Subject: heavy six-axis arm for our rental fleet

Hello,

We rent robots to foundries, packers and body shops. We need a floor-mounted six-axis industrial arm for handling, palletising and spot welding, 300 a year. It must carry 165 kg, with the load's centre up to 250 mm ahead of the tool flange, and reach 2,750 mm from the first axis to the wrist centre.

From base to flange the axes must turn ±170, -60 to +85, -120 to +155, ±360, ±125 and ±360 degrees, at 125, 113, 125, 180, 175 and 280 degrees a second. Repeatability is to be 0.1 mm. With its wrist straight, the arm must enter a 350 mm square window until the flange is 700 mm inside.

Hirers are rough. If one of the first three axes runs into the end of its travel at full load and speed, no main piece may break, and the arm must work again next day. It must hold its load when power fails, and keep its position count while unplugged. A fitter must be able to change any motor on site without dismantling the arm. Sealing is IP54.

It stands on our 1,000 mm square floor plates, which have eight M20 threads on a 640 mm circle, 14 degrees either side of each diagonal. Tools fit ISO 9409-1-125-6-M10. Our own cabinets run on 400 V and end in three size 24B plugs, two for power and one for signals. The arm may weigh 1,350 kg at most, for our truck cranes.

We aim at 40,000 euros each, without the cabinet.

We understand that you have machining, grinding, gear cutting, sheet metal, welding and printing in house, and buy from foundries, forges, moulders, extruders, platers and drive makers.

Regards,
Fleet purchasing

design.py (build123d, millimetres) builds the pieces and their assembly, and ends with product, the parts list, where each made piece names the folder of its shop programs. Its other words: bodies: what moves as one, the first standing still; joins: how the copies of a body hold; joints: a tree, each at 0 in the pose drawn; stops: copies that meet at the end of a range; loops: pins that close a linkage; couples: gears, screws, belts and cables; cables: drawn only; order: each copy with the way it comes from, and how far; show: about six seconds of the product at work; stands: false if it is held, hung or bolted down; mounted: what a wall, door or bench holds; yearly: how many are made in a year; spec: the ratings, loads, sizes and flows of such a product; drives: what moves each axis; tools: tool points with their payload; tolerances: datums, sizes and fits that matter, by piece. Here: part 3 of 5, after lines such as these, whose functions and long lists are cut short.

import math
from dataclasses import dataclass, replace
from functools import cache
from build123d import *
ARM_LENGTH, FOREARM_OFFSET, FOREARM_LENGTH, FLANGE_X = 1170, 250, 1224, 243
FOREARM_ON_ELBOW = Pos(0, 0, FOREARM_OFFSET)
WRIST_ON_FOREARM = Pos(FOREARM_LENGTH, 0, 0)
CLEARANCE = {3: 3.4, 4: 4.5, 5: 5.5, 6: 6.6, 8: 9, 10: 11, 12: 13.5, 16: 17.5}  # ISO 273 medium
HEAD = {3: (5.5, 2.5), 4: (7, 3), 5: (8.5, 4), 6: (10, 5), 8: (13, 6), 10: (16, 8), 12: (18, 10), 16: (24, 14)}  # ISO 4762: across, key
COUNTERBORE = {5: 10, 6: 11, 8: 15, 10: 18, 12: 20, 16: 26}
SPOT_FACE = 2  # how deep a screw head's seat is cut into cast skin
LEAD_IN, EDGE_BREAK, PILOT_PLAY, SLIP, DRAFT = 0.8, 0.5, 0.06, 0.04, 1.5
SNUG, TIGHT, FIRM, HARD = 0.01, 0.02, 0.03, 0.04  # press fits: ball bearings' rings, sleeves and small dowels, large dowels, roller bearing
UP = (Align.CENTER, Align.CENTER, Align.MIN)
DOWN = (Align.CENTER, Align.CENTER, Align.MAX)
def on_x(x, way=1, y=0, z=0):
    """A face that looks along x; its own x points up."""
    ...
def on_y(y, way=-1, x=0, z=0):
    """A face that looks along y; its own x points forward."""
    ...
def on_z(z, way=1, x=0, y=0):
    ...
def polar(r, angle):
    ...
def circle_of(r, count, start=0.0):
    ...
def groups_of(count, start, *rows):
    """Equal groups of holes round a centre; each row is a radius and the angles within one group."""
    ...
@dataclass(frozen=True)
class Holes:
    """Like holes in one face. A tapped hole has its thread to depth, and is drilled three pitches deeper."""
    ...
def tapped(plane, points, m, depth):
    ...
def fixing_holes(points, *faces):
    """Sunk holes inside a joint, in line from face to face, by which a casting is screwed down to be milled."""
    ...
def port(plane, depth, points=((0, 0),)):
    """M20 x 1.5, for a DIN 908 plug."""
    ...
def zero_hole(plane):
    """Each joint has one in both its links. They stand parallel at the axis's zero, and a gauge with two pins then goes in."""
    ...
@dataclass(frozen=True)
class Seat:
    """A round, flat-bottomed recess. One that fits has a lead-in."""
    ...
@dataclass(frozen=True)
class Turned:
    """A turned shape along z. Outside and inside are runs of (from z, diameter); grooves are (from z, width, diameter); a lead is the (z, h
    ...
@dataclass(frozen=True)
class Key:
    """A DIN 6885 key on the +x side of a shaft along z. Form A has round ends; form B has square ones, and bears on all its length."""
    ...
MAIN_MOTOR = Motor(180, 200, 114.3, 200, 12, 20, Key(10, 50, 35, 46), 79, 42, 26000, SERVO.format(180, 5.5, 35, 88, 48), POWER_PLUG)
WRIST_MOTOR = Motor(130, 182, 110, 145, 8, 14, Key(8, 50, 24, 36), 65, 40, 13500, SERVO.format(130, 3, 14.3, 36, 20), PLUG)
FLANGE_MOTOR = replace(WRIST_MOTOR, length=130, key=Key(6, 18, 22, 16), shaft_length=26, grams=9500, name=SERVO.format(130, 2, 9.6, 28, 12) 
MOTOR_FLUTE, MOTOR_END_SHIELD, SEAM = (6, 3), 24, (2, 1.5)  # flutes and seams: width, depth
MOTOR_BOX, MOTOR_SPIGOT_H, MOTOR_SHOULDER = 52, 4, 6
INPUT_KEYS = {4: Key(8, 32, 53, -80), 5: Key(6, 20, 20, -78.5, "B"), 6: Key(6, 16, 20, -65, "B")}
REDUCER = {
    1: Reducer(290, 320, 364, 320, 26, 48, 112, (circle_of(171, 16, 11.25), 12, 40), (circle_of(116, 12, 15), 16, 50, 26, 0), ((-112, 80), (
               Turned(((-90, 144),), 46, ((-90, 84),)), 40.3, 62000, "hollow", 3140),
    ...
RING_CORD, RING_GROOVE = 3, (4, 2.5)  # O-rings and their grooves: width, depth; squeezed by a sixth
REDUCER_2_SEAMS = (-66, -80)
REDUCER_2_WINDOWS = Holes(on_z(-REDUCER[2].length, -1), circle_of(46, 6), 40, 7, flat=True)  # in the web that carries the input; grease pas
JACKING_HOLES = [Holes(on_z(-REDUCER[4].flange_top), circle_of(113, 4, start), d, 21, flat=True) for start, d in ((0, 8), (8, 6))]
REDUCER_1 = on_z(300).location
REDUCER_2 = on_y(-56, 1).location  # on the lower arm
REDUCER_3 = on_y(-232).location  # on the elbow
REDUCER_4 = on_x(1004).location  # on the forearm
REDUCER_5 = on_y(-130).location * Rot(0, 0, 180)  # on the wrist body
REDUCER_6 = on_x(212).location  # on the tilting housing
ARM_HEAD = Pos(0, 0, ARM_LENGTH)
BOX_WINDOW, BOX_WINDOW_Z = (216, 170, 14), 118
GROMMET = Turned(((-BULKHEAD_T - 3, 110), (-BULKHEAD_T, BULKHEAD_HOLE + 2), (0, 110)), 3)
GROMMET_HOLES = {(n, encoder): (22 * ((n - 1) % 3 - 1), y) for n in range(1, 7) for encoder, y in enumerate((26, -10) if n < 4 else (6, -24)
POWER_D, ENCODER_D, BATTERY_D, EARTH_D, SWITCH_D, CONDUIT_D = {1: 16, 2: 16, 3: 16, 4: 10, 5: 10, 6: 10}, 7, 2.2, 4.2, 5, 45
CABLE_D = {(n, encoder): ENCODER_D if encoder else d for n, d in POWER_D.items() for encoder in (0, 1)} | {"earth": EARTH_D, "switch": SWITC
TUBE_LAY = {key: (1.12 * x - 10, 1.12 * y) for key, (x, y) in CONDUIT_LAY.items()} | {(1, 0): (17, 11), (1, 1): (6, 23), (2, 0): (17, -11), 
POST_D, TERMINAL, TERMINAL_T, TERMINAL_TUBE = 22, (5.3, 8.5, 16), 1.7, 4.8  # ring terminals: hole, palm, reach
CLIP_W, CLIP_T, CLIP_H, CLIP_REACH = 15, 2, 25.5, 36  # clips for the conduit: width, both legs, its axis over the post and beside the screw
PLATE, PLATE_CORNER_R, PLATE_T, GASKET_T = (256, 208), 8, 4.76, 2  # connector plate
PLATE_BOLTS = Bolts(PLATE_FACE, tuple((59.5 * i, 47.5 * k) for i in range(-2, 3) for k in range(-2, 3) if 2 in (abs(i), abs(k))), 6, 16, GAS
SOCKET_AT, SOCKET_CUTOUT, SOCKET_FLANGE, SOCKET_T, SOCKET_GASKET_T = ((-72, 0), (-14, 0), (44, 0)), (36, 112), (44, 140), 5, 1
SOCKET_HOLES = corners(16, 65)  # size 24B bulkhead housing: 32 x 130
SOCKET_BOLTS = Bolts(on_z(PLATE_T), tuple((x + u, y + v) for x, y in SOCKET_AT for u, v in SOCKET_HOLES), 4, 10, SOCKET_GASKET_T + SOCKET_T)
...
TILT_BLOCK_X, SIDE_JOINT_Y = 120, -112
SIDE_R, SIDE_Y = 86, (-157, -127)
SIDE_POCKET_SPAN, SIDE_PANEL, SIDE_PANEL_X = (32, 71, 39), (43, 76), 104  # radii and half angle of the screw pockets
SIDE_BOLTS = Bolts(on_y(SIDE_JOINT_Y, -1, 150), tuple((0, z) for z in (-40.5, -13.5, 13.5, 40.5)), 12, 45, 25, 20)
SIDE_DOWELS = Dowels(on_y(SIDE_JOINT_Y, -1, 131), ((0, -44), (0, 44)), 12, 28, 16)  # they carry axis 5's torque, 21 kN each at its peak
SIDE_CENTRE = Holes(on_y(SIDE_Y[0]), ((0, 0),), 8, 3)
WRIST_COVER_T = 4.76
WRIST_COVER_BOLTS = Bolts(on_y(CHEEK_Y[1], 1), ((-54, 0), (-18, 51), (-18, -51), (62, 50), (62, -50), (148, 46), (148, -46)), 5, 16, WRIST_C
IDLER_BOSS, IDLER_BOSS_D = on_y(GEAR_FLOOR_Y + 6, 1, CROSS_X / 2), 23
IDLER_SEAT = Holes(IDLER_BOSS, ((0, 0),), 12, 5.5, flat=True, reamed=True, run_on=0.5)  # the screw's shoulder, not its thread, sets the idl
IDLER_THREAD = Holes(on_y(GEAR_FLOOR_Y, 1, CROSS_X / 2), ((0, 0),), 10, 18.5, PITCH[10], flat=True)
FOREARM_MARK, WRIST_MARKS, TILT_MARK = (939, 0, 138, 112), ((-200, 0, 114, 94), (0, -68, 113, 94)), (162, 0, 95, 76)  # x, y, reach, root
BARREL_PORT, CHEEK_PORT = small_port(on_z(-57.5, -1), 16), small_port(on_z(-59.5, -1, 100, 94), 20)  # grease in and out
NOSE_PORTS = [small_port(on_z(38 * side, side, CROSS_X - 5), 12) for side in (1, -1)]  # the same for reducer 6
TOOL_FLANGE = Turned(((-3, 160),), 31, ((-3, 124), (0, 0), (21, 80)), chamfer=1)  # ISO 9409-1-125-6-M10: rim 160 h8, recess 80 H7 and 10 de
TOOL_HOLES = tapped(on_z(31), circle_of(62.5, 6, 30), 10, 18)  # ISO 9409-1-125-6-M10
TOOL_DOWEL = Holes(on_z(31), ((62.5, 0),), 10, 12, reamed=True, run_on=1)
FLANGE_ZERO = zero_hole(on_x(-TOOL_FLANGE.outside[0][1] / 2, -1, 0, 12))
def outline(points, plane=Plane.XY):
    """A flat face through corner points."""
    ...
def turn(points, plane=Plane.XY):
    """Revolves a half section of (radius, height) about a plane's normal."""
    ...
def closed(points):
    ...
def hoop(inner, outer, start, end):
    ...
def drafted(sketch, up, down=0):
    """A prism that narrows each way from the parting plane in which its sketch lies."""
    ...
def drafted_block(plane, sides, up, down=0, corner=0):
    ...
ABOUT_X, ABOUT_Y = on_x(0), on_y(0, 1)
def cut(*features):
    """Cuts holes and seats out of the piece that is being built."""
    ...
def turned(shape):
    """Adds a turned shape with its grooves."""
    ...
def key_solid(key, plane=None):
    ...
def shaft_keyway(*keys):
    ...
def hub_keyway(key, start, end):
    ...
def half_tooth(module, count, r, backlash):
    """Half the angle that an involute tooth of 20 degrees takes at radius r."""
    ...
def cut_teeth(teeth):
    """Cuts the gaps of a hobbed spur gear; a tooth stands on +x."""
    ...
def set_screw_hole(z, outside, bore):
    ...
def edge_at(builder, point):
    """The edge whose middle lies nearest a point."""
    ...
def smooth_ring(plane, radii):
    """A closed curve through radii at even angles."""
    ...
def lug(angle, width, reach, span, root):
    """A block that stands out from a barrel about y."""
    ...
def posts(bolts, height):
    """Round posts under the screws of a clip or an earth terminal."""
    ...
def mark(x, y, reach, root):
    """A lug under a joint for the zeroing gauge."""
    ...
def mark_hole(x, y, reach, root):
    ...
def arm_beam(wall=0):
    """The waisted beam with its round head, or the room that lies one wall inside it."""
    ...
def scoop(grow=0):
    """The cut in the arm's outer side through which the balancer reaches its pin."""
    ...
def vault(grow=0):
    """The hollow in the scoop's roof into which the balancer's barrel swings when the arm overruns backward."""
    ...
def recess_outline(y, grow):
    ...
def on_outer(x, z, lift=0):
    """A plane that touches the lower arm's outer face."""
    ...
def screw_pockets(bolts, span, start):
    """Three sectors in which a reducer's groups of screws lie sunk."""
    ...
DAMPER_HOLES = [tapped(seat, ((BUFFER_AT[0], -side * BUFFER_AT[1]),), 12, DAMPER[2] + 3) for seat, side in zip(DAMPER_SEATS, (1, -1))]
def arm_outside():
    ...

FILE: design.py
@cache
def arm_room():
    with BuildPart(mode=Mode.PRIVATE) as room:
        add(arm_beam(ARM_WALL))
        add([scoop(ARM_WALL), vault(ARM_WALL)], mode=Mode.SUBTRACT)
        extrude(recess_outline(RECESS_Y + ARM_WALL, ARM_WALL + 4), 120, mode=Mode.SUBTRACT)
        add(turn(closed([(HEAD_R, -400), (HEAD_R, HEAD_HUB[0][1]), *HEAD_HUB, (HEAD_R, 0)]), on_y(0, 1, 0, ARM_LENGTH)), mode=Mode.SUBTRACT)
        add(turn(closed([(r + 2, y) for r, y in ARM_FOOT]), ABOUT_Y), mode=Mode.SUBTRACT)
        extrude(outline([(-200, 0), *ARM_FLOOR, (200, 0)], on_y(0)), 400, both=True, mode=Mode.SUBTRACT)
        for low, high, x, deeper in ((215, 330, CABLE_SLOT_AT[0], 0), (900, 1046, 0, 30)):  # the harness's ways in and out
            with BuildSketch(on_z(low, 1, x, CABLE_SLOT_AT[1] + deeper / 2)):
                RectangleRounded(CABLE_SLOT[0], CABLE_SLOT[1] + deeper, 28)
            extrude(amount=high - low)
        with BuildSketch(on_y(ARM_PARTING - 100, 1)):
            with Locations([(0, -z) for z in INNER_WINDOW_Z]):
                SlotOverall(*INNER_WINDOW, rotation=90)
        extrude(amount=110)
        add(posts(ARM_CLIPS, 34) + posts(ARM_EARTH, 34), mode=Mode.SUBTRACT)
    return room.part


@cache
def clevis_gap():
    """The slot in the boss in which the balancer's rod swings."""
    with BuildPart(mode=Mode.PRIVATE) as gap:
        with BuildSketch(on_y(BALANCER_Y, -1, *CRANK_PIN)):
            first, last = CLEVIS_SWEEP
            upper, lower = Vector(polar(CLEVIS_R - 1, first - 90)), Vector(polar(30, last + 90))
            Polygon(upper, upper + Vector(polar(CLEVIS_ROOF, first)), polar(190, (first + last) / 2), lower + Vector(polar(130, last)), lower, align=None)
        extrude(amount=CLEVIS_GAP / 2, both=True)
        fillet(gap.edges().group_by(Axis.Z)[-2], CLEVIS_BLEND)
        with Locations(on_y(BALANCER_Y, -1, *CRANK_PIN)):
            Cylinder(CLEVIS_R, CLEVIS_GAP)
    return gap.part


FOOT_ROOM, HEAD_ROOM = Seat(on_y(-191, 1), 250, 18, False), Seat(on_y(HEAD_FACE_Y, 1, 0, ARM_LENGTH), 132, 65, False)
FOOT_PAD_Y = ARM_FOOT[-1][1] - 4
FRONT_PIN_AT = on_y(BOSS_Y[0] + 1, -1, *CRANK_PIN).location
HEAD_BOLTS = REDUCER[3].output_bolts.at(ARM_HEAD * REDUCER_3)
FOOT_BOLTS = REDUCER[2].case_bolts.at(REDUCER_2)
ARM_SEATS = dict(foot=REDUCER[2].case_seat(42).at(REDUCER_2), head=REDUCER[3].output_seat.at(ARM_HEAD * REDUCER_3),
                 well=Seat(on_y(HEAD_FACE_Y + 2, 1, 0, ARM_LENGTH), REDUCER[3].nose + 6, HEAD_FACE_Y + 2 - REDUCER_3.position.Y - REDUCER[3].pilot, False), cap=Seat(on_y(BOSS_Y[0] - 12, -1, *CRANK_PIN), 96, 13, False),
                 shoulder=Seat(Plane(FRONT_PIN_AT), FRONT_PIN.outside[1][1] + SLIP, -PIN_SPACER[2]), pin=Seat(Plane(FRONT_PIN_AT * Pos(0, 0, PIN_SPACER[2])), ROD_BEARING[0], 46, False))
ARM_PORTS = [port(on_y(ARM_FOOT[-1][1] - 0.5), 31), port(on_y(FOOT_PAD_Y, -1, *FOOT_PADS[1][:2]), 34), port(on_y(RECESS_Y, -1, 0, ARM_LENGTH), 26), port(on_x(RIM_BOSS[1], 1, RIM_BOSS_Y), 18)]
PIN_DRILLING = Holes(Plane(FRONT_PIN_AT), ((0, 0),), ROD_BEARING[0] - 0.5, 131)
GREASE_WAY = Holes(on_x(RIM_BOSS[1], 1, RIM_BOSS_Y), ((0, 0),), 10, 80)
FOOT_PAD_HOLES = tapped(on_y(FOOT_PAD_Y, -1, *FOOT_PADS[0][:2]), circle_of(32, 6), 8, 12)
OVAL_HOLES = [tapped(on_outer(x, z, OVAL_H), (polar(OVAL_PITCH / 2, angle), polar(-OVAL_PITCH / 2, angle)), 6, 9) for x, z, angle in OVALS]
ARM_ZEROS = zero_hole(on_x(ARM_FOOT[0][0], 1, -164)), zero_hole(on_x(-160.5, -1, -240, ARM_LENGTH))


def make_lower_arm():
    with BuildPart() as arm:
        add(arm_outside())
        add([arm_room(), clevis_gap(), vault()], mode=Mode.SUBTRACT)
        cut(FOOT_ROOM, HEAD_ROOM, *ARM_SEATS.values(), PIN_DRILLING, FOOT_BOLTS.tapped, HEAD_BOLTS.clear, FRONT_PIN_BOLTS.at(FRONT_PIN_AT).tapped, *ARM_PORTS, GREASE_WAY, FOOT_PAD_HOLES, *OVAL_HOLES,
            ARM_CLIPS.tapped, ARM_EARTH.tapped, *ARM_ZEROS, *DAMPER_HOLES, BLADE_BOLTS.tapped, BLADE_DOWELS.tight)
    return arm.part


def blade_outline():
    with BuildSketch(mode=Mode.PRIVATE) as sketch:
        Polygon(*[(r, -half) for r, half in BLADE], *BLADE[::-1], align=None)
        fillet(sketch.vertices().group_by(Axis.X)[0], 4)
        fillet([v for v in sketch.vertices() if v.X > BLADE[1][0] - 1], 10)
    return sketch.sketch


ON_BLADE = BLADE_FACE.location.inverse()
BLADE_HOLES = BLADE_BOLTS.clear.at(ON_BLADE), replace(BLADE_DOWELS.loose.at(ON_BLADE), plane=on_z(BLADE_T))


def make_stop_blade():
    with BuildPart() as blade:
        extrude(blade_outline(), BLADE_T)
        cut(*BLADE_HOLES)
    return blade.part

# ---------------------------------------------------------------- elbow
def gearbox_section(x, wall=0):
    """From a rounded shield that carries the three motors to the round flange of the forearm."""
    share = (x - ELBOW_BACK) / (ELBOW_FRONT - ELBOW_BACK)
    share = 0.4 * share + 0.6 * share * share * (3 - 2 * share)
    normals = [Vector(polar(1, DRAFT + a)) for a in range(0, 360, 3)]
    reaches = [max(n.dot(Vector(c)) for c in GEARBOX_CORNERS) + GEARBOX_CORNER_R for n in normals]
    shield = [min(h / n.dot(way) for n, h in zip(normals, reaches) if n.dot(way) > 0.1) for way in (Vector(polar(1, a)) for a in range(0, 360, 9))]
    return smooth_ring(on_x(x, 1, 0, FOREARM_OFFSET), [r + (FOREARM_FLANGE_R + 1 - r) * share - wall for r in shield])


@cache
def elbow_cheek():
    return Solid.make_loft([smooth_ring(on_y(y), [BARREL_R + grow + share * CHEEK_HUMP.get(a, 0) for a in range(0, 360, 15)]) for y, share, grow in CHEEK_RISE])


def blend(seam, faces, r, sections=9):
    """Fills the hollow along the seam of two curved faces. Its radius is largest in the middle, and runs out toward both ends."""
    wires = []
    for share in ((k + 0.5) / sections for k in range(sections)):
        corner, radius = seam @ share, r * math.sin(math.pi * share)
        first, second = (face.normal_at(corner) for face in faces)
        centre = corner + (first + second) * radius / (1 + first.dot(second))
        feet = [face.closest_points(centre)[0] for face in faces]
        feet = [foot + (foot - centre).normalized() * 1 for foot in feet]
        middle = (feet[0] + feet[1] + corner) / 3
        root = middle + (corner - middle) * 3
        wires.append(Wire([Edge.make_three_point_arc(feet[0], middle, feet[1]), Edge.make_line(feet[1], root), Edge.make_line(root, feet[0])]))
    return Solid.make_loft(wires)


@cache
def elbow_outside():
    with BuildPart(mode=Mode.PRIVATE) as elbow:
        add(elbow_cheek())
        toward, start, slope = CHEEK_SLANT
        split(bisect_by=Plane(Rot(0, -toward, 0) * Pos(start, 0, 0) * Rot(0, 0, -slope) * on_y(0, 1).location), keep=Keep.BOTTOM)
        with Locations((ELBOW_BACK, *MOTOR_6_ROOM)):
            Box(200, 100, 200, align=(Align.MAX, Align.MIN, Align.MIN), mode=Mode.SUBTRACT)
        gearbox = Solid.make_loft([gearbox_section(ELBOW_BACK + (ELBOW_FRONT - ELBOW_BACK) * k / 5) for k in range(6)])
        add(gearbox)
        seam = edge_at(elbow, GEARBOX_BLEND_AT)
        seam = seam.trim(*sorted(abs((seam.start_point().X > 0) - share) for share in GEARBOX_BLEND_SPAN))
        add(blend(seam, [body.faces().sort_by(SortBy.AREA)[-1] for body in (elbow_cheek(), gearbox)], GEARBOX_BLEND))
        add(drafted_block(on_y(0, 1, ELBOW_PAD_AT[0], ELBOW_PAD_AT[1] - 10), (ELBOW_PAD[0], 20), ELBOW_PAD[1] / 2, ELBOW_PAD[1] / 2, 3))
        first, last, reach, span = ELBOW_BLOCK
        with BuildSketch(on_y(span[1])) as block:
            Circle(reach)
            Circle(BARREL_R - 8, mode=Mode.SUBTRACT)
            Polygon((0, 0), polar(2 * reach, first), polar(2 * reach, last), align=None, mode=Mode.INTERSECT)
            fillet(block.vertices(), 4)
        extrude(amount=span[1] - span[0])
        add(lug(*ELBOW_LUG, BARREL_R - 8))
        r, height, *at = ELBOW_LUG_BOSS
        add(Rot(0, -ELBOW_LUG[0], 0) * turn(closed([(r, -1), (r - 1, height)]), on_z(ELBOW_LUG[1] / 2, 1, *at)))
        add(drafted_block(on_y(0, 1, ELBOW_BACK + 0.5 + STAY_PAD_SIZE[0] / 2, STAY_PAD_Z - 6), (STAY_PAD_SIZE[0], 12), *STAY_PAD_SIZE[1:]))
        with BuildSketch(on_y(MOTOR_3_Y + 1, 1)) as cup:
            Circle(ELBOW_CUP_R)
            with Locations((0, -ELBOW_CUP_TOP)):
                Rectangle(400, 100, align=(Align.CENTER, Align.MAX), mode=Mode.SUBTRACT)
            fillet(cup.vertices(), 20)
        extrude(amount=-MOTOR_3_Y, mode=Mode.SUBTRACT)
        with Locations(on_y(MOTOR_3_Y + 1, 1)):
            Cylinder(UPRIGHT_BORE / 2, 60, align=DOWN, mode=Mode.SUBTRACT)
    return elbow.part


def wrist_motor_place(n):
    up, right = WRIST_MOTOR_AT[n]
    return on_x(ELBOW_BACK, 1, -right, up).location * Rot(0, 0, -90 * (n == 6))


@cache
def elbow_room():
    back, front = ELBOW_BACK + 24, ELBOW_FRONT - 32
    with BuildPart(mode=Mode.PRIVATE) as room:
        add(Solid.make_loft([gearbox_section(back + (front - back) * k / 3, ELBOW_WALL) for k in range(4)]))
        with Locations([FOREARM_ON_ELBOW * wrist_motor_place(n) for n in WRIST_MOTOR_AT]):
            Cylinder(42, 30, align=UP)
        with BuildSketch(on_x(HUMP_ROOM[0], 1, *HUMP_ROOM[2])):
            SlotCenterToCenter(70, 32, rotation=-35)
        extrude(amount=HUMP_ROOM[1] - HUMP_ROOM[0])
    return room.part


ELBOW_BOLTS = REDUCER[3].case_bolts.at(REDUCER_3)
ELBOW_SEATS = dict(rim=Seat(on_y(BARREL_Y), 326, 20, False), reducer=REDUCER[3].case_seat(45).at(REDUCER_3), motor=MAIN_MOTOR.seat.at(MOTOR_3),
                   forearm=Seat(on_x(ELBOW_FRONT, 1, 0, FOREARM_OFFSET), FOREARM_PILOT, 34), **{f"motor {n}": WRIST_MOTOR.seat.at(FOREARM_ON_ELBOW * wrist_motor_place(n)) for n in WRIST_MOTOR_AT})
MOTOR_3_FACE = (190, 190, 25)  # a milled square, one deep in the cup's floor: sides and corner radius
ELBOW_PORTS = port(on_y(MOTOR_3_Y + 1, 1), 34, ((112, 0), (-112, 0))), port(on_x(ELBOW_BACK, -1, 0, FOREARM_OFFSET - 14), 27, ((0, 81), (0, -81)))  # grease in and out
ELBOW_PAD_HOLES = tapped(on_z(ELBOW_PAD_AT[1], 1, ELBOW_PAD_AT[0]), ((0, -35), (0, 35)), 8, 9)
ELBOW_ZERO = zero_hole(on_x(2 - BARREL_R, -1, -135))  # with the forearm square to the lower arm


def make_elbow_housing():
    with BuildPart() as elbow:
        add(elbow_outside())
        add(elbow_room(), mode=Mode.SUBTRACT)
        with BuildSketch(on_y(MOTOR_3_Y, 1)):
            RectangleRounded(*MOTOR_3_FACE)
        extrude(amount=1, mode=Mode.SUBTRACT)
        cut(*ELBOW_SEATS.values(), ELBOW_BOLTS.tapped, MAIN_MOTOR_BOLTS.at(MOTOR_3).tapped, FOREARM_BOLTS.at(FOREARM_ON_ELBOW).tapped, ELBOW_PAD_HOLES, *ELBOW_PORTS,
            FOREARM_DOWEL.tight.at(FOREARM_ON_ELBOW), STAY_BOLTS.tapped, ELBOW_ZERO, TAIL_POCKET,
            *(WRIST_MOTOR_BOLTS.at(FOREARM_ON_ELBOW * wrist_motor_place(n)).tapped for n in WRIST_MOTOR_AT))
    return elbow.part


STAY_HOLES = STAY_BOLTS.clear.at(STAY_PAD.location.inverse()), replace(STAY_CLIP.tapped, depth=STAY_T + 2)


def make_harness_stay():
    start, end, width = STAY
    with BuildPart() as stay:
        with BuildSketch(on_y(0)) as side:
            Polygon((start, 0), (end, 0), (end, STAY_T), (start + STAY_T, STAY_T), (start + STAY_T, STAY_LEG), (start, STAY_LEG), align=None)
            fillet(side.vertices().sort_by_distance((start + STAY_T, STAY_T))[0], STAY_BEND_R)
            fillet(side.vertices().sort_by_distance((start, 0))[0], STAY_BEND_R + STAY_T)
        extrude(amount=width / 2, both=True)
        fillet(stay.edges().filter_by(Axis.Z).group_by(Axis.X)[-1] + stay.edges().filter_by(Axis.X).group_by(Axis.Z)[-1], STAY_CORNER_R)
        cut(*STAY_HOLES)
    return stay.part


# ---------------------------------------------------------------- forearm
SPIGOT_X = ELBOW_FRONT - 8


@cache
def forearm_outside():
    pilot = (FOREARM_PILOT - PILOT_PLAY) / 2
    with BuildPart(mode=Mode.PRIVATE) as forearm:
        with BuildSketch(Plane.XZ):
            with BuildLine():
                Polyline((0, NOSE_X), (NOSE_R, NOSE_X), (NOSE_R, 122), (pilot - 4, SPIGOT_X - 4), (pilot - 4, SPIGOT_X), (pilot - LEAD_IN, SPIGOT_X), (pilot, SPIGOT_X + LEAD_IN), (pilot, ELBOW_FRONT),
                         (FOREARM_FLANGE_R, ELBOW_FRONT), (FOREARM_FLANGE_R, FOREARM_FLANGE_X - 2), (FOREARM_FLANGE_R - 2, FOREARM_FLANGE_X), FOREARM_TUBE[0])
                Spline(*FOREARM_TUBE)
                Polyline(*FOREARM_END, (0, FOREARM_END[-1][1]), (0, NOSE_X))
            make_face()
        revolve(axis=Axis.Z)
    with BuildPart(mode=Mode.PRIVATE) as whole:
        add(ABOUT_X * Rot(0, 0, 90) * forearm.part)
        for x, r in zip(FOREARM_PADS, FOREARM_PAD_BLENDS):
            with BuildSketch(on_z(FOREARM_PAD_Z, 1, x)):
                RectangleRounded(*FOREARM_PAD, 4)
            extrude(amount=-60, taper=-2)
            fillet([e for e in whole.edges().filter_by(GeomType.BSPLINE) if all(abs(v.X - x) < FOREARM_PAD[0] for v in e.vertices())], r)
        add(mark(*FOREARM_MARK))
    return whole.part


@cache
def forearm_room():
    with BuildPart(mode=Mode.PRIVATE) as room:
        with BuildSketch(Plane.XZ):
            with BuildLine():
                tube = Spline(*[(r - FOREARM_WALL, x) for r, x in FOREARM_TUBE])
                Polyline(tube @ 0, (78, SPIGOT_X), (47, 114), (46, 104), (46, NOSE_X), (0, NOSE_X), (0, 953), (74, 953), *FOREARM_HAUNCH, tube @ 1)
            make_face()
        revolve(axis=Axis.Z)
        add(hoop(FOREARM_WEB[2], 2 * FOREARM_FLANGE_R, *FOREARM_WEB[:2]), mode=Mode.SUBTRACT)
    return ABOUT_X * Rot(0, 0, 90) * room.part


FOREARM_SEATS = Seat(on_x(NOSE_X, -1), NOSE_BEARING[1] - SNUG, 18), REDUCER[4].case_seat(27).at(REDUCER_4), Seat(on_x(FOREARM_WEB[1]), *FOREARM_SEAL[1:])
FOREARM_TAPS = REDUCER[4].case_bolts.at(REDUCER_4).tapped
FOREARM_PAD_HOLES = tapped(on_z(FOREARM_PAD_Z), [(x, y) for x in FOREARM_PADS for y in (-36, 36)], 6, 9)
FOREARM_POCKETS = Holes(on_x(FOREARM_FLANGE_X), FOREARM_BOLTS.points, 20, FOREARM_BOLTS.sink - SPOT_FACE, flat=True)  # cast in
FOREARM_SPOTS = replace(FOREARM_POCKETS, d=COUNTERBORE[FOREARM_BOLTS.m], depth=FOREARM_BOLTS.sink)  # the heads' seats, faced from behind through their holes
FOREARM_HOLES = Holes(on_x(ELBOW_FRONT, -1), FOREARM_BOLTS.points, CLEARANCE[10], FOREARM_BOLTS.grip + SPOT_FACE + 1)
FOREARM_FIXING = fixing_holes(groups_of(4, 0, (111, (-11.25, 11.25))), (on_x(ELBOW_FRONT, -1), 27), (on_x(FOREARM_END[-1][1]), 46))


def make_forearm():
    with BuildPart() as forearm:
        add(forearm_outside())
        add(forearm_room(), mode=Mode.SUBTRACT)
        cut(*FOREARM_SEATS, FOREARM_POCKETS, FOREARM_SPOTS, FOREARM_HOLES, FOREARM_TAPS, FOREARM_PAD_HOLES, FOREARM_DOWEL.loose, *FOREARM_WAYS, *FOREARM_PORTS, mark_hole(*FOREARM_MARK), *FOREARM_FIXING)
    return forearm.part


# ---------------------------------------------------------------- wrist
def wrist_saddle():
    """Fills the wedge between reducer 5's flange and the neck, and runs into the neck with a radius."""
    (rim, face), neck = WRIST_BARREL[0], WRIST_NECK[-1][0]
    with BuildPart(mode=Mode.PRIVATE) as saddle:
        with BuildSketch(on_y(face, 1)) as plan:
            Circle(rim)
            Rectangle(rim, SADDLE_W, align=(Align.MAX, Align.CENTER), mode=Mode.INTERSECT)
            fillet([v for v in plan.vertices() if abs(v.Y) > 1], SADDLE_CORNER_R)
        extrude(amount=-face)
        add(turn(closed([(neck, -rim - SADDLE_BLEND - 1), (neck, SADDLE_BLEND + 1)]), ABOUT_X))
        fillet(saddle.edges(Select.NEW), SADDLE_BLEND)
    return saddle.part


@cache
def wrist_outside():
    with BuildPart(mode=Mode.PRIVATE) as body:
        add(turn(closed(WRIST_NECK), ABOUT_X))
        add(wrist_saddle())
        add(turn(closed(WRIST_BARREL), ABOUT_Y))
        add([mark(*sizes) for sizes in WRIST_MARKS])
    return body.part


@cache
def wrist_room():
    with BuildPart(mode=Mode.PRIVATE) as room:
        add(turn(closed([(NECK_ROOM_R, WRIST_NECK[0][1]), (NECK_ROOM_R, -22)]), ABOUT_X))
        add(turn(closed([(WRIST_ROOM_R, WRIST_BARREL[0][1]), (WRIST_ROOM_R, 28), (WRIST_ROOM_R - 6, 34)]), ABOUT_Y))
    return room.part


REDUCER_4_ON_WRIST = WRIST_ON_FOREARM.inverse() * REDUCER_4
NECK_BOLTS, BARREL_BOLTS = REDUCER[4].output_bolts.at(REDUCER_4_ON_WRIST), REDUCER[5].case_bolts.at(REDUCER_5)
CARTRIDGE_SEAT = Seat(on_z(-52, -1), 52, 20)
WRIST_SEATS = dict(pilot=REDUCER[4].output_seat.at(REDUCER_4_ON_WRIST), bearings=Seat(on_x(-220, -1), NECK_BEARING[1], 80), reducer=REDUCER[5].case_seat(17).at(REDUCER_5), cartridge=CARTRIDGE_SEAT.at(CROSS_AT[0]))
BARREL_TAPS = replace(BARREL_BOLTS.tapped, depth=26)


def make_wrist_body():
    with BuildPart() as body:
        add(wrist_outside())
        add(wrist_room(), mode=Mode.SUBTRACT)
        cut(*WRIST_SEATS.values(), NECK_BOLTS.clear, BARREL_TAPS, BARREL_PORT, CARTRIDGE_BOLTS.at(CROSS_AT[0]).tapped, *(mark_hole(*sizes) for sizes in WRIST_MARKS))
    return body.part


def cheek_outline(plane):
    with BuildSketch(plane, mode=Mode.PRIVATE) as sketch:
        with BuildLine():
            Polyline((0, CHEEK_R), (TILT_FRONT, CHEEK_HALF), (TILT_FRONT, -CHEEK_HALF), (0, -CHEEK_R))
            ThreePointArc((0, CHEEK_R), (-CHEEK_R, 0), (0, -CHEEK_R))
        make_face()
        fillet(sketch.vertices().group_by(Axis.X)[-1], 14)
    return sketch.sketch


@cache
def tilt_outside():
    with BuildPart(mode=Mode.PRIVATE) as housing:
        extrude(cheek_outline(on_y(CHEEK_Y[0], 1)), CHEEK_Y[1] - CHEEK_Y[0])
        with BuildSketch(on_y(SIDE_JOINT_Y, 1, (TILT_BLOCK_X + TILT_FRONT) / 2)):
            RectangleRounded(TILT_FRONT - TILT_BLOCK_X, 2 * CHEEK_HALF - 2, 5)
        extrude(amount=CHEEK_Y[0] + 2 - SIDE_JOINT_Y)
        rear, left, right = -CHEEK_R - 9, CHEEK_Y[1] + 9, SIDE_JOINT_Y - 9  # the flat faces are drafted up and down from the middle
        plan = outline([(rear, CHEEK_Y[0]), (TILT_BLOCK_X, CHEEK_Y[0]), (TILT_BLOCK_X, right), (TILT_FRONT, right), (TILT_FRONT, left), (rear, left)])
        add(drafted(plan, CHEEK_R + 1, CHEEK_R + 1), mode=Mode.INTERSECT)
        add(turn(closed(TILT_NOSE), ABOUT_X))
        add(turn([(0, -43), (28, -40), (38, -32), (38, 26), (47, 40), (47, CHEEK_Y[0] + 3), (0, CHEEK_Y[0] + 3)], on_y(0, 1, CROSS_X)))
        add(mark(*TILT_MARK))
    return housing.part


@cache
def tilt_room():
    with BuildPart(mode=Mode.PRIVATE) as room:
        add(turn(closed([(22, -30), (29, -24), (29, 34)]), on_y(0, 1, CROSS_X)))
        add(turn(closed([(28, CROSS_X), (28, 140), (44, 152), (44, TILT_NOSE[-1][1])]), ABOUT_X))
    return room.part


def gear_room():
    with BuildPart(mode=Mode.PRIVATE) as room:
        with BuildSketch(on_y(GEAR_FLOOR_Y, 1, CROSS_X / 2)):
            SlotCenterToCenter(CROSS_X, GEAR_ROOM_W)
        extrude(amount=CHEEK_Y[1] - GEAR_FLOOR_Y)
        add(turn(closed([(IDLER_BOSS_D / 2 + 0.5, GEAR_FLOOR_Y - IDLER_BOSS.origin.Y), (IDLER_BOSS_D / 2, 0)]), IDLER_BOSS), mode=Mode.SUBTRACT)
    return room.part


NOSE_BOLTS = REDUCER[6].case_bolts.at(REDUCER_6)
TILT_SEATS = dict(bearing=Seat(on_y(CHEEK_Y[0]), CHEEK_BEARING[1] - SNUG, 20), ledge=Seat(on_y(CHEEK_Y[1], 1), 93, 37, False), well=Seat(on_y(GEAR_FLOOR_Y, 1, CROSS_X), 81, 26, False),
                  cartridge=CARTRIDGE_SEAT.at(CROSS_AT[1]), reducer=REDUCER[6].case_seat(18.5).at(REDUCER_6))


def make_tilting_housing():
    with BuildPart() as housing:
        add(tilt_outside())
        add([tilt_room(), gear_room()], mode=Mode.SUBTRACT)
        cut(*TILT_SEATS.values(), NOSE_BOLTS.tapped, SIDE_BOLTS.tapped, CARTRIDGE_BOLTS.at(CROSS_AT[1]).tapped, WRIST_COVER_BOLTS.tapped, IDLER_SEAT, IDLER_THREAD, CHEEK_PORT,
            SIDE_DOWELS.tight, *NOSE_PORTS, mark_hole(*TILT_MARK))
    return housing.part


SIDE_OUTPUT_BOLTS = REDUCER[5].output_bolts.at(REDUCER_5)
SIDE_SEAT = REDUCER[5].output_seat.at(REDUCER_5)
SIDE_ZERO = zero_hole(on_z(-SIDE_R - 1, -1, 0, -140))


@cache
def side_piece_body():
    with BuildPart(mode=Mode.PRIVATE) as side:
        with BuildSketch(on_y(SIDE_Y[1])) as plate:
            Circle(SIDE_R + 1)
            Rectangle(TILT_FRONT, 2 * CHEEK_HALF, align=(Align.MIN, Align.CENTER))
            fillet([v for v in plate.vertices() if 20 < v.X < SIDE_R and abs(v.Y) > 1], 30)
            fillet(plate.vertices().group_by(Axis.X)[-1], 5)
        extrude(amount=SIDE_Y[1] - SIDE_Y[0], taper=DRAFT)
        fillet(side.faces().sort_by(Axis.Y)[0].edges(), 3)
        with BuildSketch(on_y(SIDE_Y[1], 1, (TILT_BLOCK_X + TILT_FRONT) / 2)):
            RectangleRounded(TILT_FRONT - TILT_BLOCK_X, 2 * CHEEK_HALF, 5)
        extrude(amount=SIDE_JOINT_Y - SIDE_Y[1], taper=DRAFT)
        extrude(screw_pockets(SIDE_OUTPUT_BOLTS, SIDE_POCKET_SPAN, 0), 8, taper=-5, mode=Mode.SUBTRACT)
        with BuildSketch(on_y(SIDE_Y[0] + 2, -1, SIDE_PANEL_X)):
            RectangleRounded(*SIDE_PANEL, 7)
        extrude(amount=3, taper=-15, mode=Mode.SUBTRACT)
    return side.part


def make_wrist_side_piece():
    with BuildPart() as side:
        add(side_piece_body())
        cut(SIDE_SEAT, SIDE_OUTPUT_BOLTS.clear, SIDE_BOLTS.clear, SIDE_DOWELS.loose, SIDE_CENTRE, SIDE_ZERO)
    return side.part


# ---------------------------------------------------------------- sheet and board
def connector_outline():
    with BuildSketch(mode=Mode.PRIVATE) as sketch:
        RectangleRounded(*PLATE, PLATE_CORNER_R)
        with Locations(*SOCKET_AT):
            RectangleRounded(*SOCKET_CUTOUT, 3, mode=Mode.SUBTRACT)
        with Locations(*PLATE_BOLTS.points):
            Circle(CLEARANCE[6] / 2, mode=Mode.SUBTRACT)
    return sketch.sketch


def make_connector_plate():
    with BuildPart() as plate:
        extrude(connector_outline(), PLATE_T)
        cut(PLATE_TAPS)
    return plate.part


def make_plate_gasket():
    with BuildPart() as gasket:
        with BuildSketch():
            RectangleRounded(*PLATE, PLATE_CORNER_R)
            RectangleRounded(*BOX_WINDOW, mode=Mode.SUBTRACT)
            with Locations(*PLATE_BOLTS.points):
                Circle(CLEARANCE[6] / 2, mode=Mode.SUBTRACT)
        extrude(amount=GASKET_T)
    return gasket.part


PLATE_TAPS = tapped(on_z(PLATE_T), SOCKET_BOLTS.points, 4, PLATE_T + 2)


def hatch_outline():
    with BuildSketch(mode=Mode.PRIVATE) as sketch:
        RectangleRounded(*HATCH)
        with Locations(*HATCH_BOLTS.points):
            Circle(CLEARANCE[HATCH_BOLTS.m] / 2, mode=Mode.SUBTRACT)
    return sketch.sketch


def make_battery_cover():
    with BuildPart() as cover:
        extrude(hatch_outline(), PLATE_T)
    return cover.part


def make_battery_gasket():
    with BuildPart() as gasket:
        with BuildSketch():
            add(hatch_outline())
            RectangleRounded(*HATCH_WINDOW, mode=Mode.SUBTRACT)
        extrude(amount=GASKET_T)
    return gasket.part


def make_battery_board():
    with BuildPart() as board:
        with BuildSketch():
            Rectangle(*BOARD)
            with Locations(*BOARD_HOLES):
                Circle(BOARD_HOLE_D / 2, mode=Mode.SUBTRACT)
            with Locations(*CELL_AT), Locations(*HOLDER_PEGS):
                Circle(HOLDER_PEG_D / 2, mode=Mode.SUBTRACT)
        extrude(amount=BOARD_T)
    return board.part


def make_wrist_cover():
    with BuildPart() as cover:
        extrude(cheek_outline(Plane.XY), WRIST_COVER_T)
        with Locations(*WRIST_COVER_BOLTS.points):
            Hole(CLEARANCE[5] / 2)
    return cover.part


# ---------------------------------------------------------------- axis 1 gearing
COLLAR_TAPS = replace(COLLAR_BOLTS.tapped, depth=TUBE_BOLTS.grip + 2)


def make_cable_tube():
    with BuildPart() as tube:
        turned(CABLE_TUBE)
        cut(TUBE_BOLTS.clear, COLLAR_TAPS)
    return tube.part


def make_tube_liner():
    with BuildPart() as liner:
        turned(LINER)
        fillet(liner.edges().filter_by(GeomType.CIRCLE).group_by(SortBy.RADIUS)[0], LINER_MOUTH_R)
    return liner.part


def collar_outline():
    with BuildSketch(on_z(TUBE_TOP), mode=Mode.PRIVATE) as sketch:
        Circle(COLLAR[1] / 2)
        RectangleRounded(*COLLAR_EARS, 2, align=(Align.MAX, Align.CENTER))
        for point in COLLAR_BOLTS.points:
            SlotCenterPoint((0.9 * point[0], 0.9 * point[1]), point, 16)
        Circle(COLLAR[0] / 2, mode=Mode.SUBTRACT)
        Rectangle(COLLAR_EARS[0] + 1, COLLAR_SLIT, align=(Align.MAX, Align.CENTER), mode=Mode.SUBTRACT)
    return sketch.sketch


EAR_T = (COLLAR_EARS[1] - COLLAR_SLIT) / 2
COLLAR_HOLES = COLLAR_BOLTS.clear, replace(PINCH_BOLT.clear, depth=EAR_T + 0.5), replace(PINCH_BOLT.tapped, depth=EAR_T + 2)


def make_harness_collar():
    with BuildPart() as collar:
        extrude(collar_outline(), COLLAR_T)
        cut(*COLLAR_HOLES)
    return collar.part


def make_centre_gear():
    with BuildPart() as gear:
        turned(CENTRE_GEAR)
        cut_teeth(CENTRE_TEETH)
        cut(CENTRE_BOLTS.clear)
    return gear.part


def keyed_span(shape):
    """The start and end of a hub's narrowest bore, through which the keyway is broached."""
    k = min(range(len(shape.inside)), key=lambda i: shape.inside[i][1])
    return shape.inside[k][0], shape.inside[k + 1][0] if k + 1 < len(shape.inside) else shape.end


def hub_screw(shape, z):
    return set_screw_hole(z, shape.diameter(z), shape.diameter(z, inside=True))


def spur_gear(shape, teeth, key=None, *holes):
    with BuildPart() as gear:
        turned(shape)
        cut_teeth(teeth)
        if key:
            hub_keyway(key, *keyed_span(shape))
        cut(*holes)
    return gear.part


GEAR_SET = {n: hub_screw(GEAR[n], z) for n, z in GEAR_SET_Z.items()}
INPUT_SET = hub_screw(REDUCER[4].input, FOREARM_PORT_X - REDUCER_4.position.X).at(Rot(0, 0, 30 - FOREARM_PORT_ANGLES[1]))  # the key reaches it through a grease port
HOLLOW_SET = set_screw_hole(SLEEVE_KEY.z, outside=BEVEL["shaft 5"][-1], bore=BEVEL["shaft 5"][-2])  # keeps the hollow mitre gear on its shim, since a harder press would jam the bearing under it


def make_pinion_1():
    return spur_gear(PINION_1, PINION_1_TEETH, MAIN_MOTOR.key)

# ---------------------------------------------------------------- balancer
def make_rear_eye():
    with BuildPart() as eye:
        turned(REAR_EYE)
        with Locations((REAR_EYE_FLAT, 0, 0)):
            Box(40, 200, 100, align=(Align.MIN, Align.CENTER, Align.CENTER), mode=Mode.SUBTRACT)
        cut(REAR_EYE_THREAD, REAR_EYE_HOLES, REAR_EYE_WAY, REAR_NIPPLE)
    return eye.part


def make_gas_chamber():
    with BuildPart() as chamber:
        turned(GAS_CHAMBER)
        cut(SAFETY_PORTS)
    return chamber.part


def make_balancer_barrel():
    with BuildPart() as barrel:
        turned(BARREL)
        cut(GLAND_BOLTS.tapped, VENT_PORT, CHARGE_PORT, CHARGE_WAY)
    return barrel.part


def make_balancer_gland():
    with BuildPart() as gland:
        turned(GLAND)
        cut(GLAND_BOLTS.clear)
    return gland.part


def make_piston_rod():
    with BuildPart() as rod:
        turned(PISTON_ROD)
    return rod.part


ROD_EYE_BORE, ROD_EYE_LEDGE = Seat(on_z(ROD_EYE_W / 2), ROD_BEARING[1] - HARD, ROD_EYE_W / 2 + BEARING_HALF), Seat(on_z(ROD_EYE_W / 2), 73, ROD_EYE_W + 1, False)


def rod_eye_outline(neck=ROD_EYE_NECK):
    with BuildSketch(on_z(-ROD_EYE_W / 2), mode=Mode.PRIVATE) as sketch:
        Circle(ROD_EYE_R)
        Rectangle(neck, 2 * ROD_EYE_HALF, align=(Align.MAX, Align.CENTER))
        fillet([v for v in sketch.vertices() if -ROD_EYE_R < v.X < 0], 12)
    return sketch.sketch


def make_rod_eye():
    with BuildPart() as eye:
        extrude(rod_eye_outline(), ROD_EYE_W)
        cut(ROD_EYE_BORE, ROD_EYE_LEDGE, ROD_EYE_THREAD, *ROD_EYE_WAYS, ROD_NIPPLE)
    return eye.part


def make_front_pin():
    with BuildPart() as pin:
        turned(FRONT_PIN)
        cut(FRONT_PIN_BOLTS.clear)
    return pin.part


def make_rear_pin():
    with BuildPart() as pin:
        turned(REAR_PIN)
        cut(REAR_PIN_HOLES, KEEPER_BOLT.tapped)
    return pin.part


def make_pin_keeper():
    with BuildPart() as keeper:
        turned(KEEPER)
    return keeper.part


def spacer(across, wall, start, end):
    with BuildPart() as ring:
        add(hoop(across - 2 * wall, across, start, end))
    return ring.part


def make_pin_spacer():
    return spacer(*PIN_SPACER)


def make_eye_spacer():
    return spacer(*EYE_SPACER)


# ---------------------------------------------------------------- wrist drive
def make_pinion_4():
    return spur_gear(PINION[4], PINION_TEETH[4], WRIST_MOTOR.key)


def make_pinion_5():
    return spur_gear(PINION[5], PINION_TEETH[5], WRIST_MOTOR.key)


def make_pinion_6():
    return spur_gear(PINION[6], PINION_TEETH[6], FLANGE_MOTOR.key)


def make_gear_4():
    return spur_gear(GEAR[4], GEAR_TEETH[4], TUBE_4_KEYS[0], GEAR_SET[4])


def make_gear_5():
    return spur_gear(GEAR[5], GEAR_TEETH[5], TUBE_5_KEYS[0], GEAR_SET[5])


def make_gear_6():
    return spur_gear(GEAR[6], GEAR_TEETH[6], BAR_6_KEYS[0], GEAR_SET[6])


def drive_tube(shape, keys):
    with BuildPart() as tube:
        turned(shape)
        shaft_keyway(*keys)
    return tube.part


def make_drive_tube_4():
    return drive_tube(TUBE_4, TUBE_4_KEYS)


def make_drive_tube_5():
    return drive_tube(TUBE_5, TUBE_5_KEYS)


def make_drive_bar_6():
    return drive_tube(BAR_6, BAR_6_KEYS)


def make_seal_sleeve_4():
    with BuildPart() as sleeve:
        turned(SEAL_SLEEVE[4])
    return sleeve.part


def make_seal_sleeve_5():
    with BuildPart() as sleeve:
        turned(SEAL_SLEEVE[5])
    return sleeve.part


def make_neck_spacer():
    return spacer(*NECK_SPACER)


def make_mitre_spacer():
    return spacer(*MITRE_SPACER)


def socket_span(shape):
    """From a shaft's end to the groove in which the keyway of its socket runs out."""
    return shape.inside[0][0], shape.inner_grooves[0][0]


def make_mitre_shaft():
    with BuildPart() as stub:
        turned(MITRE_SHAFT)
        hub_keyway(BAR_6_KEYS[1], *socket_span(MITRE_SHAFT))
        shaft_keyway(MITRE_KEY)
        cut(MITRE_BOLT.tapped)
    return stub.part


def make_bevel_sleeve():
    with BuildPart() as sleeve:
        turned(SLEEVE)
        hub_keyway(TUBE_5_KEYS[1], *socket_span(SLEEVE))
        shaft_keyway(SLEEVE_KEY)
    return sleeve.part


def make_cross_shaft():
    with BuildPart() as shaft:
        turned(CROSS_SHAFT)
        shaft_keyway(*CROSS_KEYS)
    return shaft.part


def make_bearing_cartridge():
    with BuildPart() as cartridge:
        turned(CARTRIDGE)
        cut(CARTRIDGE_BOLTS.clear)
    return cartridge.part


def make_side_gear():
    return spur_gear(SIDE_GEAR, SIDE_TEETH, CROSS_KEYS[0])


def make_idler_gear():
    return spur_gear(IDLER, SIDE_TEETH)


def make_tool_flange():
    with BuildPart() as flange:
        turned(TOOL_FLANGE)
        cut(REDUCER[6].output_bolts.clear, TOOL_HOLES, TOOL_DOWEL, FLANGE_ZERO)
    return flange.part


# ---------------------------------------------------------------- bought units
def motor_rotor(motor, play=0):
    """The shaft with its rotor, brake disc and encoder stub, or the room for them."""
    d, a = motor.key.shaft, motor.length
    runs = (-a - 20, 12), (-a + 12, 0.55 * motor.square), (-a + 22, d), (-a + 60, 0.5 * motor.square), (-36, d + 5), (MOTOR_SHOULDER, d)
    return turn(Turned(tuple((z + play * (-1 if k in (0, 1, 3) else 1), across + 2 * play) for k, (z, across) in enumerate(runs)), motor.shaft_length).section)


def motor_case(motor):
    bolts, half = motor.bolts(0), motor.square / 2
    with BuildPart() as case:
        with BuildSketch():
            RectangleRounded(motor.square, motor.square, 0.08 * motor.square)
        extrude(amount=-motor.flange)
        with BuildSketch() as barrel:
            Rectangle(motor.square - 2, motor.square - 2)
            with Locations([(1.12 * x, 1.12 * y) for x, y in bolts.points]):
                RectangleRounded(0.22 * motor.square, 0.22 * motor.square, 0.07 * motor.square, mode=Mode.SUBTRACT)
        extrude(amount=-motor.length)
        with BuildSketch(on_z(-motor.flange - 8)):
            with PolarLocations(half - 1, 4), GridLocations(0, 0.2 * motor.square, 1, 3):
                Rectangle(2 * MOTOR_FLUTE[1], MOTOR_FLUTE[0])
        extrude(amount=motor.flange + 8 + MOTOR_END_SHIELD - motor.length, mode=Mode.SUBTRACT)
        with BuildSketch(on_z(MOTOR_END_SHIELD - motor.length)):
            Rectangle(motor.square, motor.square)
            Rectangle(motor.square - 2 - 2 * SEAM[1], motor.square - 2 - 2 * SEAM[1], mode=Mode.SUBTRACT)
        extrude(amount=-SEAM[0], mode=Mode.SUBTRACT)
        with Locations((0, 0, -motor.length)):
            Cylinder(0.32 * motor.square, motor.cap, align=DOWN)
        fillet(case.edges().sort_by(Axis.Z)[0], 6)
        Cylinder(motor.spigot / 2 - PILOT_PLAY / 2, MOTOR_SPIGOT_H, align=UP)
        for socket, side, plug in zip(motor.sockets, (MOTOR_BOX, 32), motor.plugs):
            with BuildSketch(socket):
                RectangleRounded(side, side, 4)
            extrude(amount=-26)
            with Locations(socket):
                Cylinder(plug.inside[0][1] / 2, plug.inside[1][0], align=UP)
        cut(bolts.clear)
        add(motor_rotor(motor, 0.25), mode=Mode.SUBTRACT)
    return case.part


def motor_shaft(motor):
    with BuildPart() as shaft:
        add(motor_rotor(motor))
        add(key_solid(motor.key))
        cut(motor.end_thread)
    return shaft.part


def reducer_case(n):
    r = REDUCER[n]
    nose, flange, spigot, bore, groove = r.nose / 2, r.flange / 2, (r.spigot - PILOT_PLAY) / 2, r.output / 2 + 0.1, r.spigot / 2 - RING_GROOVE[1]
    top, ring = -r.pilot - 3 * (1 + (n < 4)), r.ring_z
    with BuildPart() as case:
        add(turn([(bore, top), (nose - 1, top), (nose, top - 1), (nose, -r.flange_top), (flange - 1, -r.flange_top), (flange, -r.flange_top - 1), (flange, -r.mount), (spigot, -r.mount),
                  (spigot, ring + 2), (groove, ring + 2), (groove, ring - 2), (spigot, ring - 2), (spigot, -r.length + 1), (spigot - 1, -r.length), (bore, -r.length)]))
        if n == 2:
            add(hoop(r.input.outside[0][1] + 0.4, r.output + 1, -r.length, 6 - r.length))
            add([hoop(r.flange - 2 * SEAM[1], r.flange + 1, z, z + SEAM[0]) for z in REDUCER_2_SEAMS], mode=Mode.SUBTRACT)
        cut(r.case_bolts.clear, *{2: [REDUCER_2_WINDOWS], 4: JACKING_HOLES}.get(n, ()))
    return case.part


def reducer_output(n):
    r = REDUCER[n]
    with BuildPart() as output:
        back = 0.5 + 6 * (n == 2) - r.length
        turned(Turned(((back, r.output - PILOT_PLAY),), 0, ((back, r.bore[0][1]), *r.bore[1:])))
        cut(r.output_bolts.tapped)
    return output.part


def reducer_input(n):
    r = REDUCER[n]
    with BuildPart() as gear:
        turned(r.input)
        if n == 1:
            cut(CENTRE_BOLTS.at(REDUCER_1.inverse()).tapped)
        elif n in (2, 3):
            hub_keyway(MAIN_MOTOR.key, *((r.input.inside[2][0], r.input.end) if n == 2 else (r.input.inside[0][0], r.input.inside[1][0])))
        elif n == 4:
            hub_keyway(INPUT_KEYS[4], r.input.inside[0][0], r.input.inside[1][0])
            cut(INPUT_SET)
        else:
            add(key_solid(INPUT_KEYS[n]), mode=Mode.SUBTRACT)
            cut(INPUT_BOLTS[n].tapped)
    return gear.part


def mitre_gear(kind):
    """A straight mitre gear with its apex at the origin and its hub below; a tooth stands on +x."""
    m, count, face, back, front, bore, hub = BEVEL[kind]
    pitch, lean = m * count / 2, math.sqrt(0.5)
    inner = 1 - face * lean / pitch
    cone = lambda rise, k=1: (k * (pitch + rise * lean), k * (rise * lean - pitch))
    heel, toe = cone(-3 * m), cone(-1.25 * m, inner)
    virtual = count / lean  # teeth of the spur gear on the back cone
    flank = [(rise, (m * virtual / 2 + rise) * math.sin(math.radians(half_tooth(m, virtual, m * virtual / 2 + rise, MITRE_BACKLASH)))) for rise in (-1.5 * m, -0.9 * m, -0.45 * m, 0, 0.5 * m, 0.95 * m)]
    flank += [(rise, -y) for rise, y in flank[::-1]]
    ends = [Wire.make_polygon([(cone(rise, k)[0], k * y, cone(rise, k)[1]) for rise, y in flank]) for k in (0.995, inner + 0.005)]
    tooth = Solid.make_loft(ends, ruled=True)
    boss = 11.7 if kind == "small" else hub / 2 - 1
    with BuildPart() as gear:
        add(turn([(bore / 2, -back), (boss, -back), (boss, 2 - back), (hub / 2, 2 - back), (hub / 2, heel[1]), heel, cone(-1.25 * m), toe, (toe[0] - 1, toe[1]), (toe[0] - 1, -front), (bore / 2, -front)]))
        add([Rot(0, 0, 360 * k / count) * tooth for k in range(count)])
        hub_keyway(Key(6, 0, bore, 0), -back, -front)
        if kind == "shaft 5":
            cut(HOLLOW_SET)
    return gear.part


@cache
def bearing(bore, outside, width):
    """Inner and outer ring; the outer one carries the sunk seals and the balls, drawn as one ring, which run in the inner one's groove. Rollers are drawn likewise"""
    race, rim, ball = bore + 0.32 * (outside - bore), bore + 0.72 * (outside - bore), 0.11 * (outside - bore)
    inner, outer = hoop(bore, race, 0, width), turn(Turned(((0, outside),), width, ((0, rim), (0.3, race + 0.6), (width - 0.3, rim)), chamfer=0).section)
    balls = [Pos(0, 0, width / 2) * Torus(race / 2 + 0.4 * ball, ball + play, mode=Mode.PRIVATE) for play in (0.15, 0)]
    return inner - balls[0], outer + balls[1]


def socket_head(across, key, height, shank):
    with BuildPart() as screw:
        add(turn([(0, height), (across / 2 - 0.08 * height, height), (across / 2, 0.92 * height), (across / 2, 0), *shank]))
        with BuildSketch(on_z(height)):
            RegularPolygon(key / 2, 6, major_radius=False)
        extrude(amount=-0.55 * height, mode=Mode.SUBTRACT)
    return screw.part


@cache
def cap_screw(m, length):
    return socket_head(*HEAD[m], m, [(m / 2, 0), (m / 2, 0.6 - length), (m / 2 - 0.6, -length), (0, -length)])


def set_screw(length=SET_SCREW_L):
    with BuildPart() as screw:
        add(turn([(0, 0), (3, 0), (3, 0.6 - length), (2.4, -length), (0, -length)]))
        with BuildSketch():
            RegularPolygon(1.5, 6, major_radius=False)
        extrude(amount=-0.39 * length, mode=Mode.SUBTRACT)
    return screw.part


def o_ring(groove):
    with BuildPart() as ring:  # round as sold, not squeezed flat
        Torus((groove + RING_CORD) / 2, RING_CORD / 2)
    return ring.part


def circlip():
    with BuildPart() as clip:  # DIN 471 20 x 1.2
        with BuildSketch():
            with Locations((0, 0.5)):
                Circle(11.6)
            with Locations((0, -10.5)):
                RectangleRounded(11.6, 5, 1.5)
            Circle(9.5, mode=Mode.SUBTRACT)
            Rectangle(3.6, 20, align=(Align.CENTER, Align.MAX), mode=Mode.SUBTRACT)
            with Locations((-3.8, -11), (3.8, -11)):
                Circle(1, mode=Mode.SUBTRACT)
        extrude(amount=1.2)
    return clip.part


def bore_circlip():
    with BuildPart() as clip:  # DIN 472 32 x 1.2
        with BuildSketch():
            Circle(16.85)
            with Locations((0, -0.6)):
                Circle(14.3, mode=Mode.SUBTRACT)
            with Locations((0, -13.2)):
                RectangleRounded(17, 4, 1.5)
            Circle(16.85, mode=Mode.INTERSECT)
            Rectangle(6.6, 20, align=(Align.CENTER, Align.MAX), mode=Mode.SUBTRACT)
            with Locations((-5.8, -13.2), (5.8, -13.2)):
                Circle(1.25, mode=Mode.SUBTRACT)
        extrude(amount=1.2)
    return clip.part


def wave_washer(bore, outside, thickness, height):
    """Three waves, as fitted."""
    rims = [Edge.make_spline([(*polar(d / 2, a), (height - thickness) / 2 * (1 + math.cos(math.radians(3 * a)))) for a in range(0, 360, 10)], periodic=True) for d in (bore, outside)]
    with BuildPart() as washer:
        extrude(Face.make_surface_from_curves(*rims), thickness, dir=(0, 0, 1))
    return washer.part


def oil_felt():
    with BuildPart() as felt:  # half a ring
        add(hoop(OIL_GROOVE[2], BORE + 0.6, 0, OIL_GROOVE[1]))
        split(bisect_by=Plane.YZ.offset(0.1))
    return felt.part


def conduit_clip():
    with BuildPart() as clip:  # band and lining are drawn as one
        with BuildSketch(Plane.XZ):
            with Locations((-CLIP_REACH, 0)):
                Rectangle(CLIP_REACH + 8, CLIP_T, align=Align.MIN)
            with Locations((-CLIP_REACH, CLIP_H)):
                Circle(CLIP_H)
                Circle(CONDUIT_D / 2, mode=Mode.SUBTRACT)
        extrude(amount=CLIP_W / 2, both=True)
        Hole(CLEARANCE[6] / 2)
    return clip.part


def ring_terminal():
    hole, palm, reach = TERMINAL
    with BuildPart() as terminal:
        with BuildSketch():
            Circle(palm / 2)
            Rectangle(reach - 6, 3, align=(Align.MIN, Align.CENTER))
            Circle(hole / 2, mode=Mode.SUBTRACT)
        extrude(amount=TERMINAL_T)
        with Locations(on_x(reach, -1, 0, TERMINAL_TUBE / 2 + 0.1)):
            Cylinder(TERMINAL_TUBE / 2, 8, align=UP)
    return terminal.part


def lip_seal(shaft, outside, width):
    r, o = shaft / 2, outside / 2
    return turn([(r + 0.22 * width, 0), (o - 0.5, 0), (o, 1), (o, width), (o - 0.25 * (o - r), width), (o - 0.25 * (o - r), 0.28 * width), (r + 0.32 * width, 0.28 * width), (r + 0.32 * width, 0.95 * width),
                 (r + 0.22 * width, 0.95 * width), (r, 0.72 * width), (r + 0.2 * width, 0.28 * width)])


def socket_flange():
    with BuildSketch(mode=Mode.PRIVATE) as sketch:
        RectangleRounded(*SOCKET_FLANGE, 4)
        with Locations(*SOCKET_HOLES):
            Circle(CLEARANCE[4] / 2, mode=Mode.SUBTRACT)
    return sketch.sketch


def socket_gasket():
    with BuildPart() as gasket:
        with BuildSketch():
            add(socket_flange())
            RectangleRounded(*SOCKET_CUTOUT, 3, mode=Mode.SUBTRACT)
        extrude(amount=SOCKET_GASKET_T)
    return gasket.part


def harness_socket(contacts):
    with BuildPart() as socket:
        extrude(socket_flange(), SOCKET_T)
        Box(SOCKET_FLANGE[0] - 1, 118, 28, align=UP)
        Box(SOCKET_CUTOUT[0] - 2, SOCKET_CUTOUT[1] - 4, 16, align=DOWN)
        with Locations((0, 0, 28)):
            Box(34, 106, 8, align=DOWN, mode=Mode.SUBTRACT)
            for across, *grid, middle in contacts:
                with Locations((0, middle)), GridLocations(*grid):
                    Cylinder(across / 2, 8, align=DOWN)
        with Locations((0, 60, 16), (0, -60, 16)):  # studs for the hood's latch
            Cylinder(3, 3, rotation=(90, 0, 0))
    return socket.part


def cable_grommet():
    with BuildPart() as grommet:
        turned(GROMMET)
        for key, at in GROMMET_HOLES.items():
            with Locations((*at, GROMMET.end)):
                Hole(CABLE_D[key] / 2)
    return grommet.part


def clamp_insert():
    with BuildPart() as insert:  # as sold: the collar closes on it by 1
        Cylinder(INSERT_D / 2, COLLAR_T, align=UP)
        for key, at in TUBE_LAY.items():
            with Locations((*at, COLLAR_T)):
                Hole(CABLE_D[key] / 2)
    return insert.part


def standoff():
    with BuildPart() as post:
        with BuildSketch():
            RegularPolygon(2.75, 6, major_radius=False)
        extrude(amount=STANDOFF_H)
        Cylinder(1.5, 4.5, align=DOWN)
        with Locations((0, 0, STANDOFF_H)):
            Cylinder(1.5, 6, align=DOWN, mode=Mode.SUBTRACT)
    return post.part


def port_fitting(height):
    """A hexagon fitting with an M10 x 1 stub."""
    with BuildPart() as fitting:
        with BuildSketch():
            RegularPolygon(7, 6, major_radius=False)
        extrude(amount=7)
        Cylinder(5, height, align=UP)
        Cylinder(5, 8, align=DOWN)
    return fitting.part


def pressure_gauge():
    with BuildPart() as gauge:
        add(port_fitting(12))
        add(turn(Turned(((12, 40),), 36, chamfer=2).section))
    return gauge.part
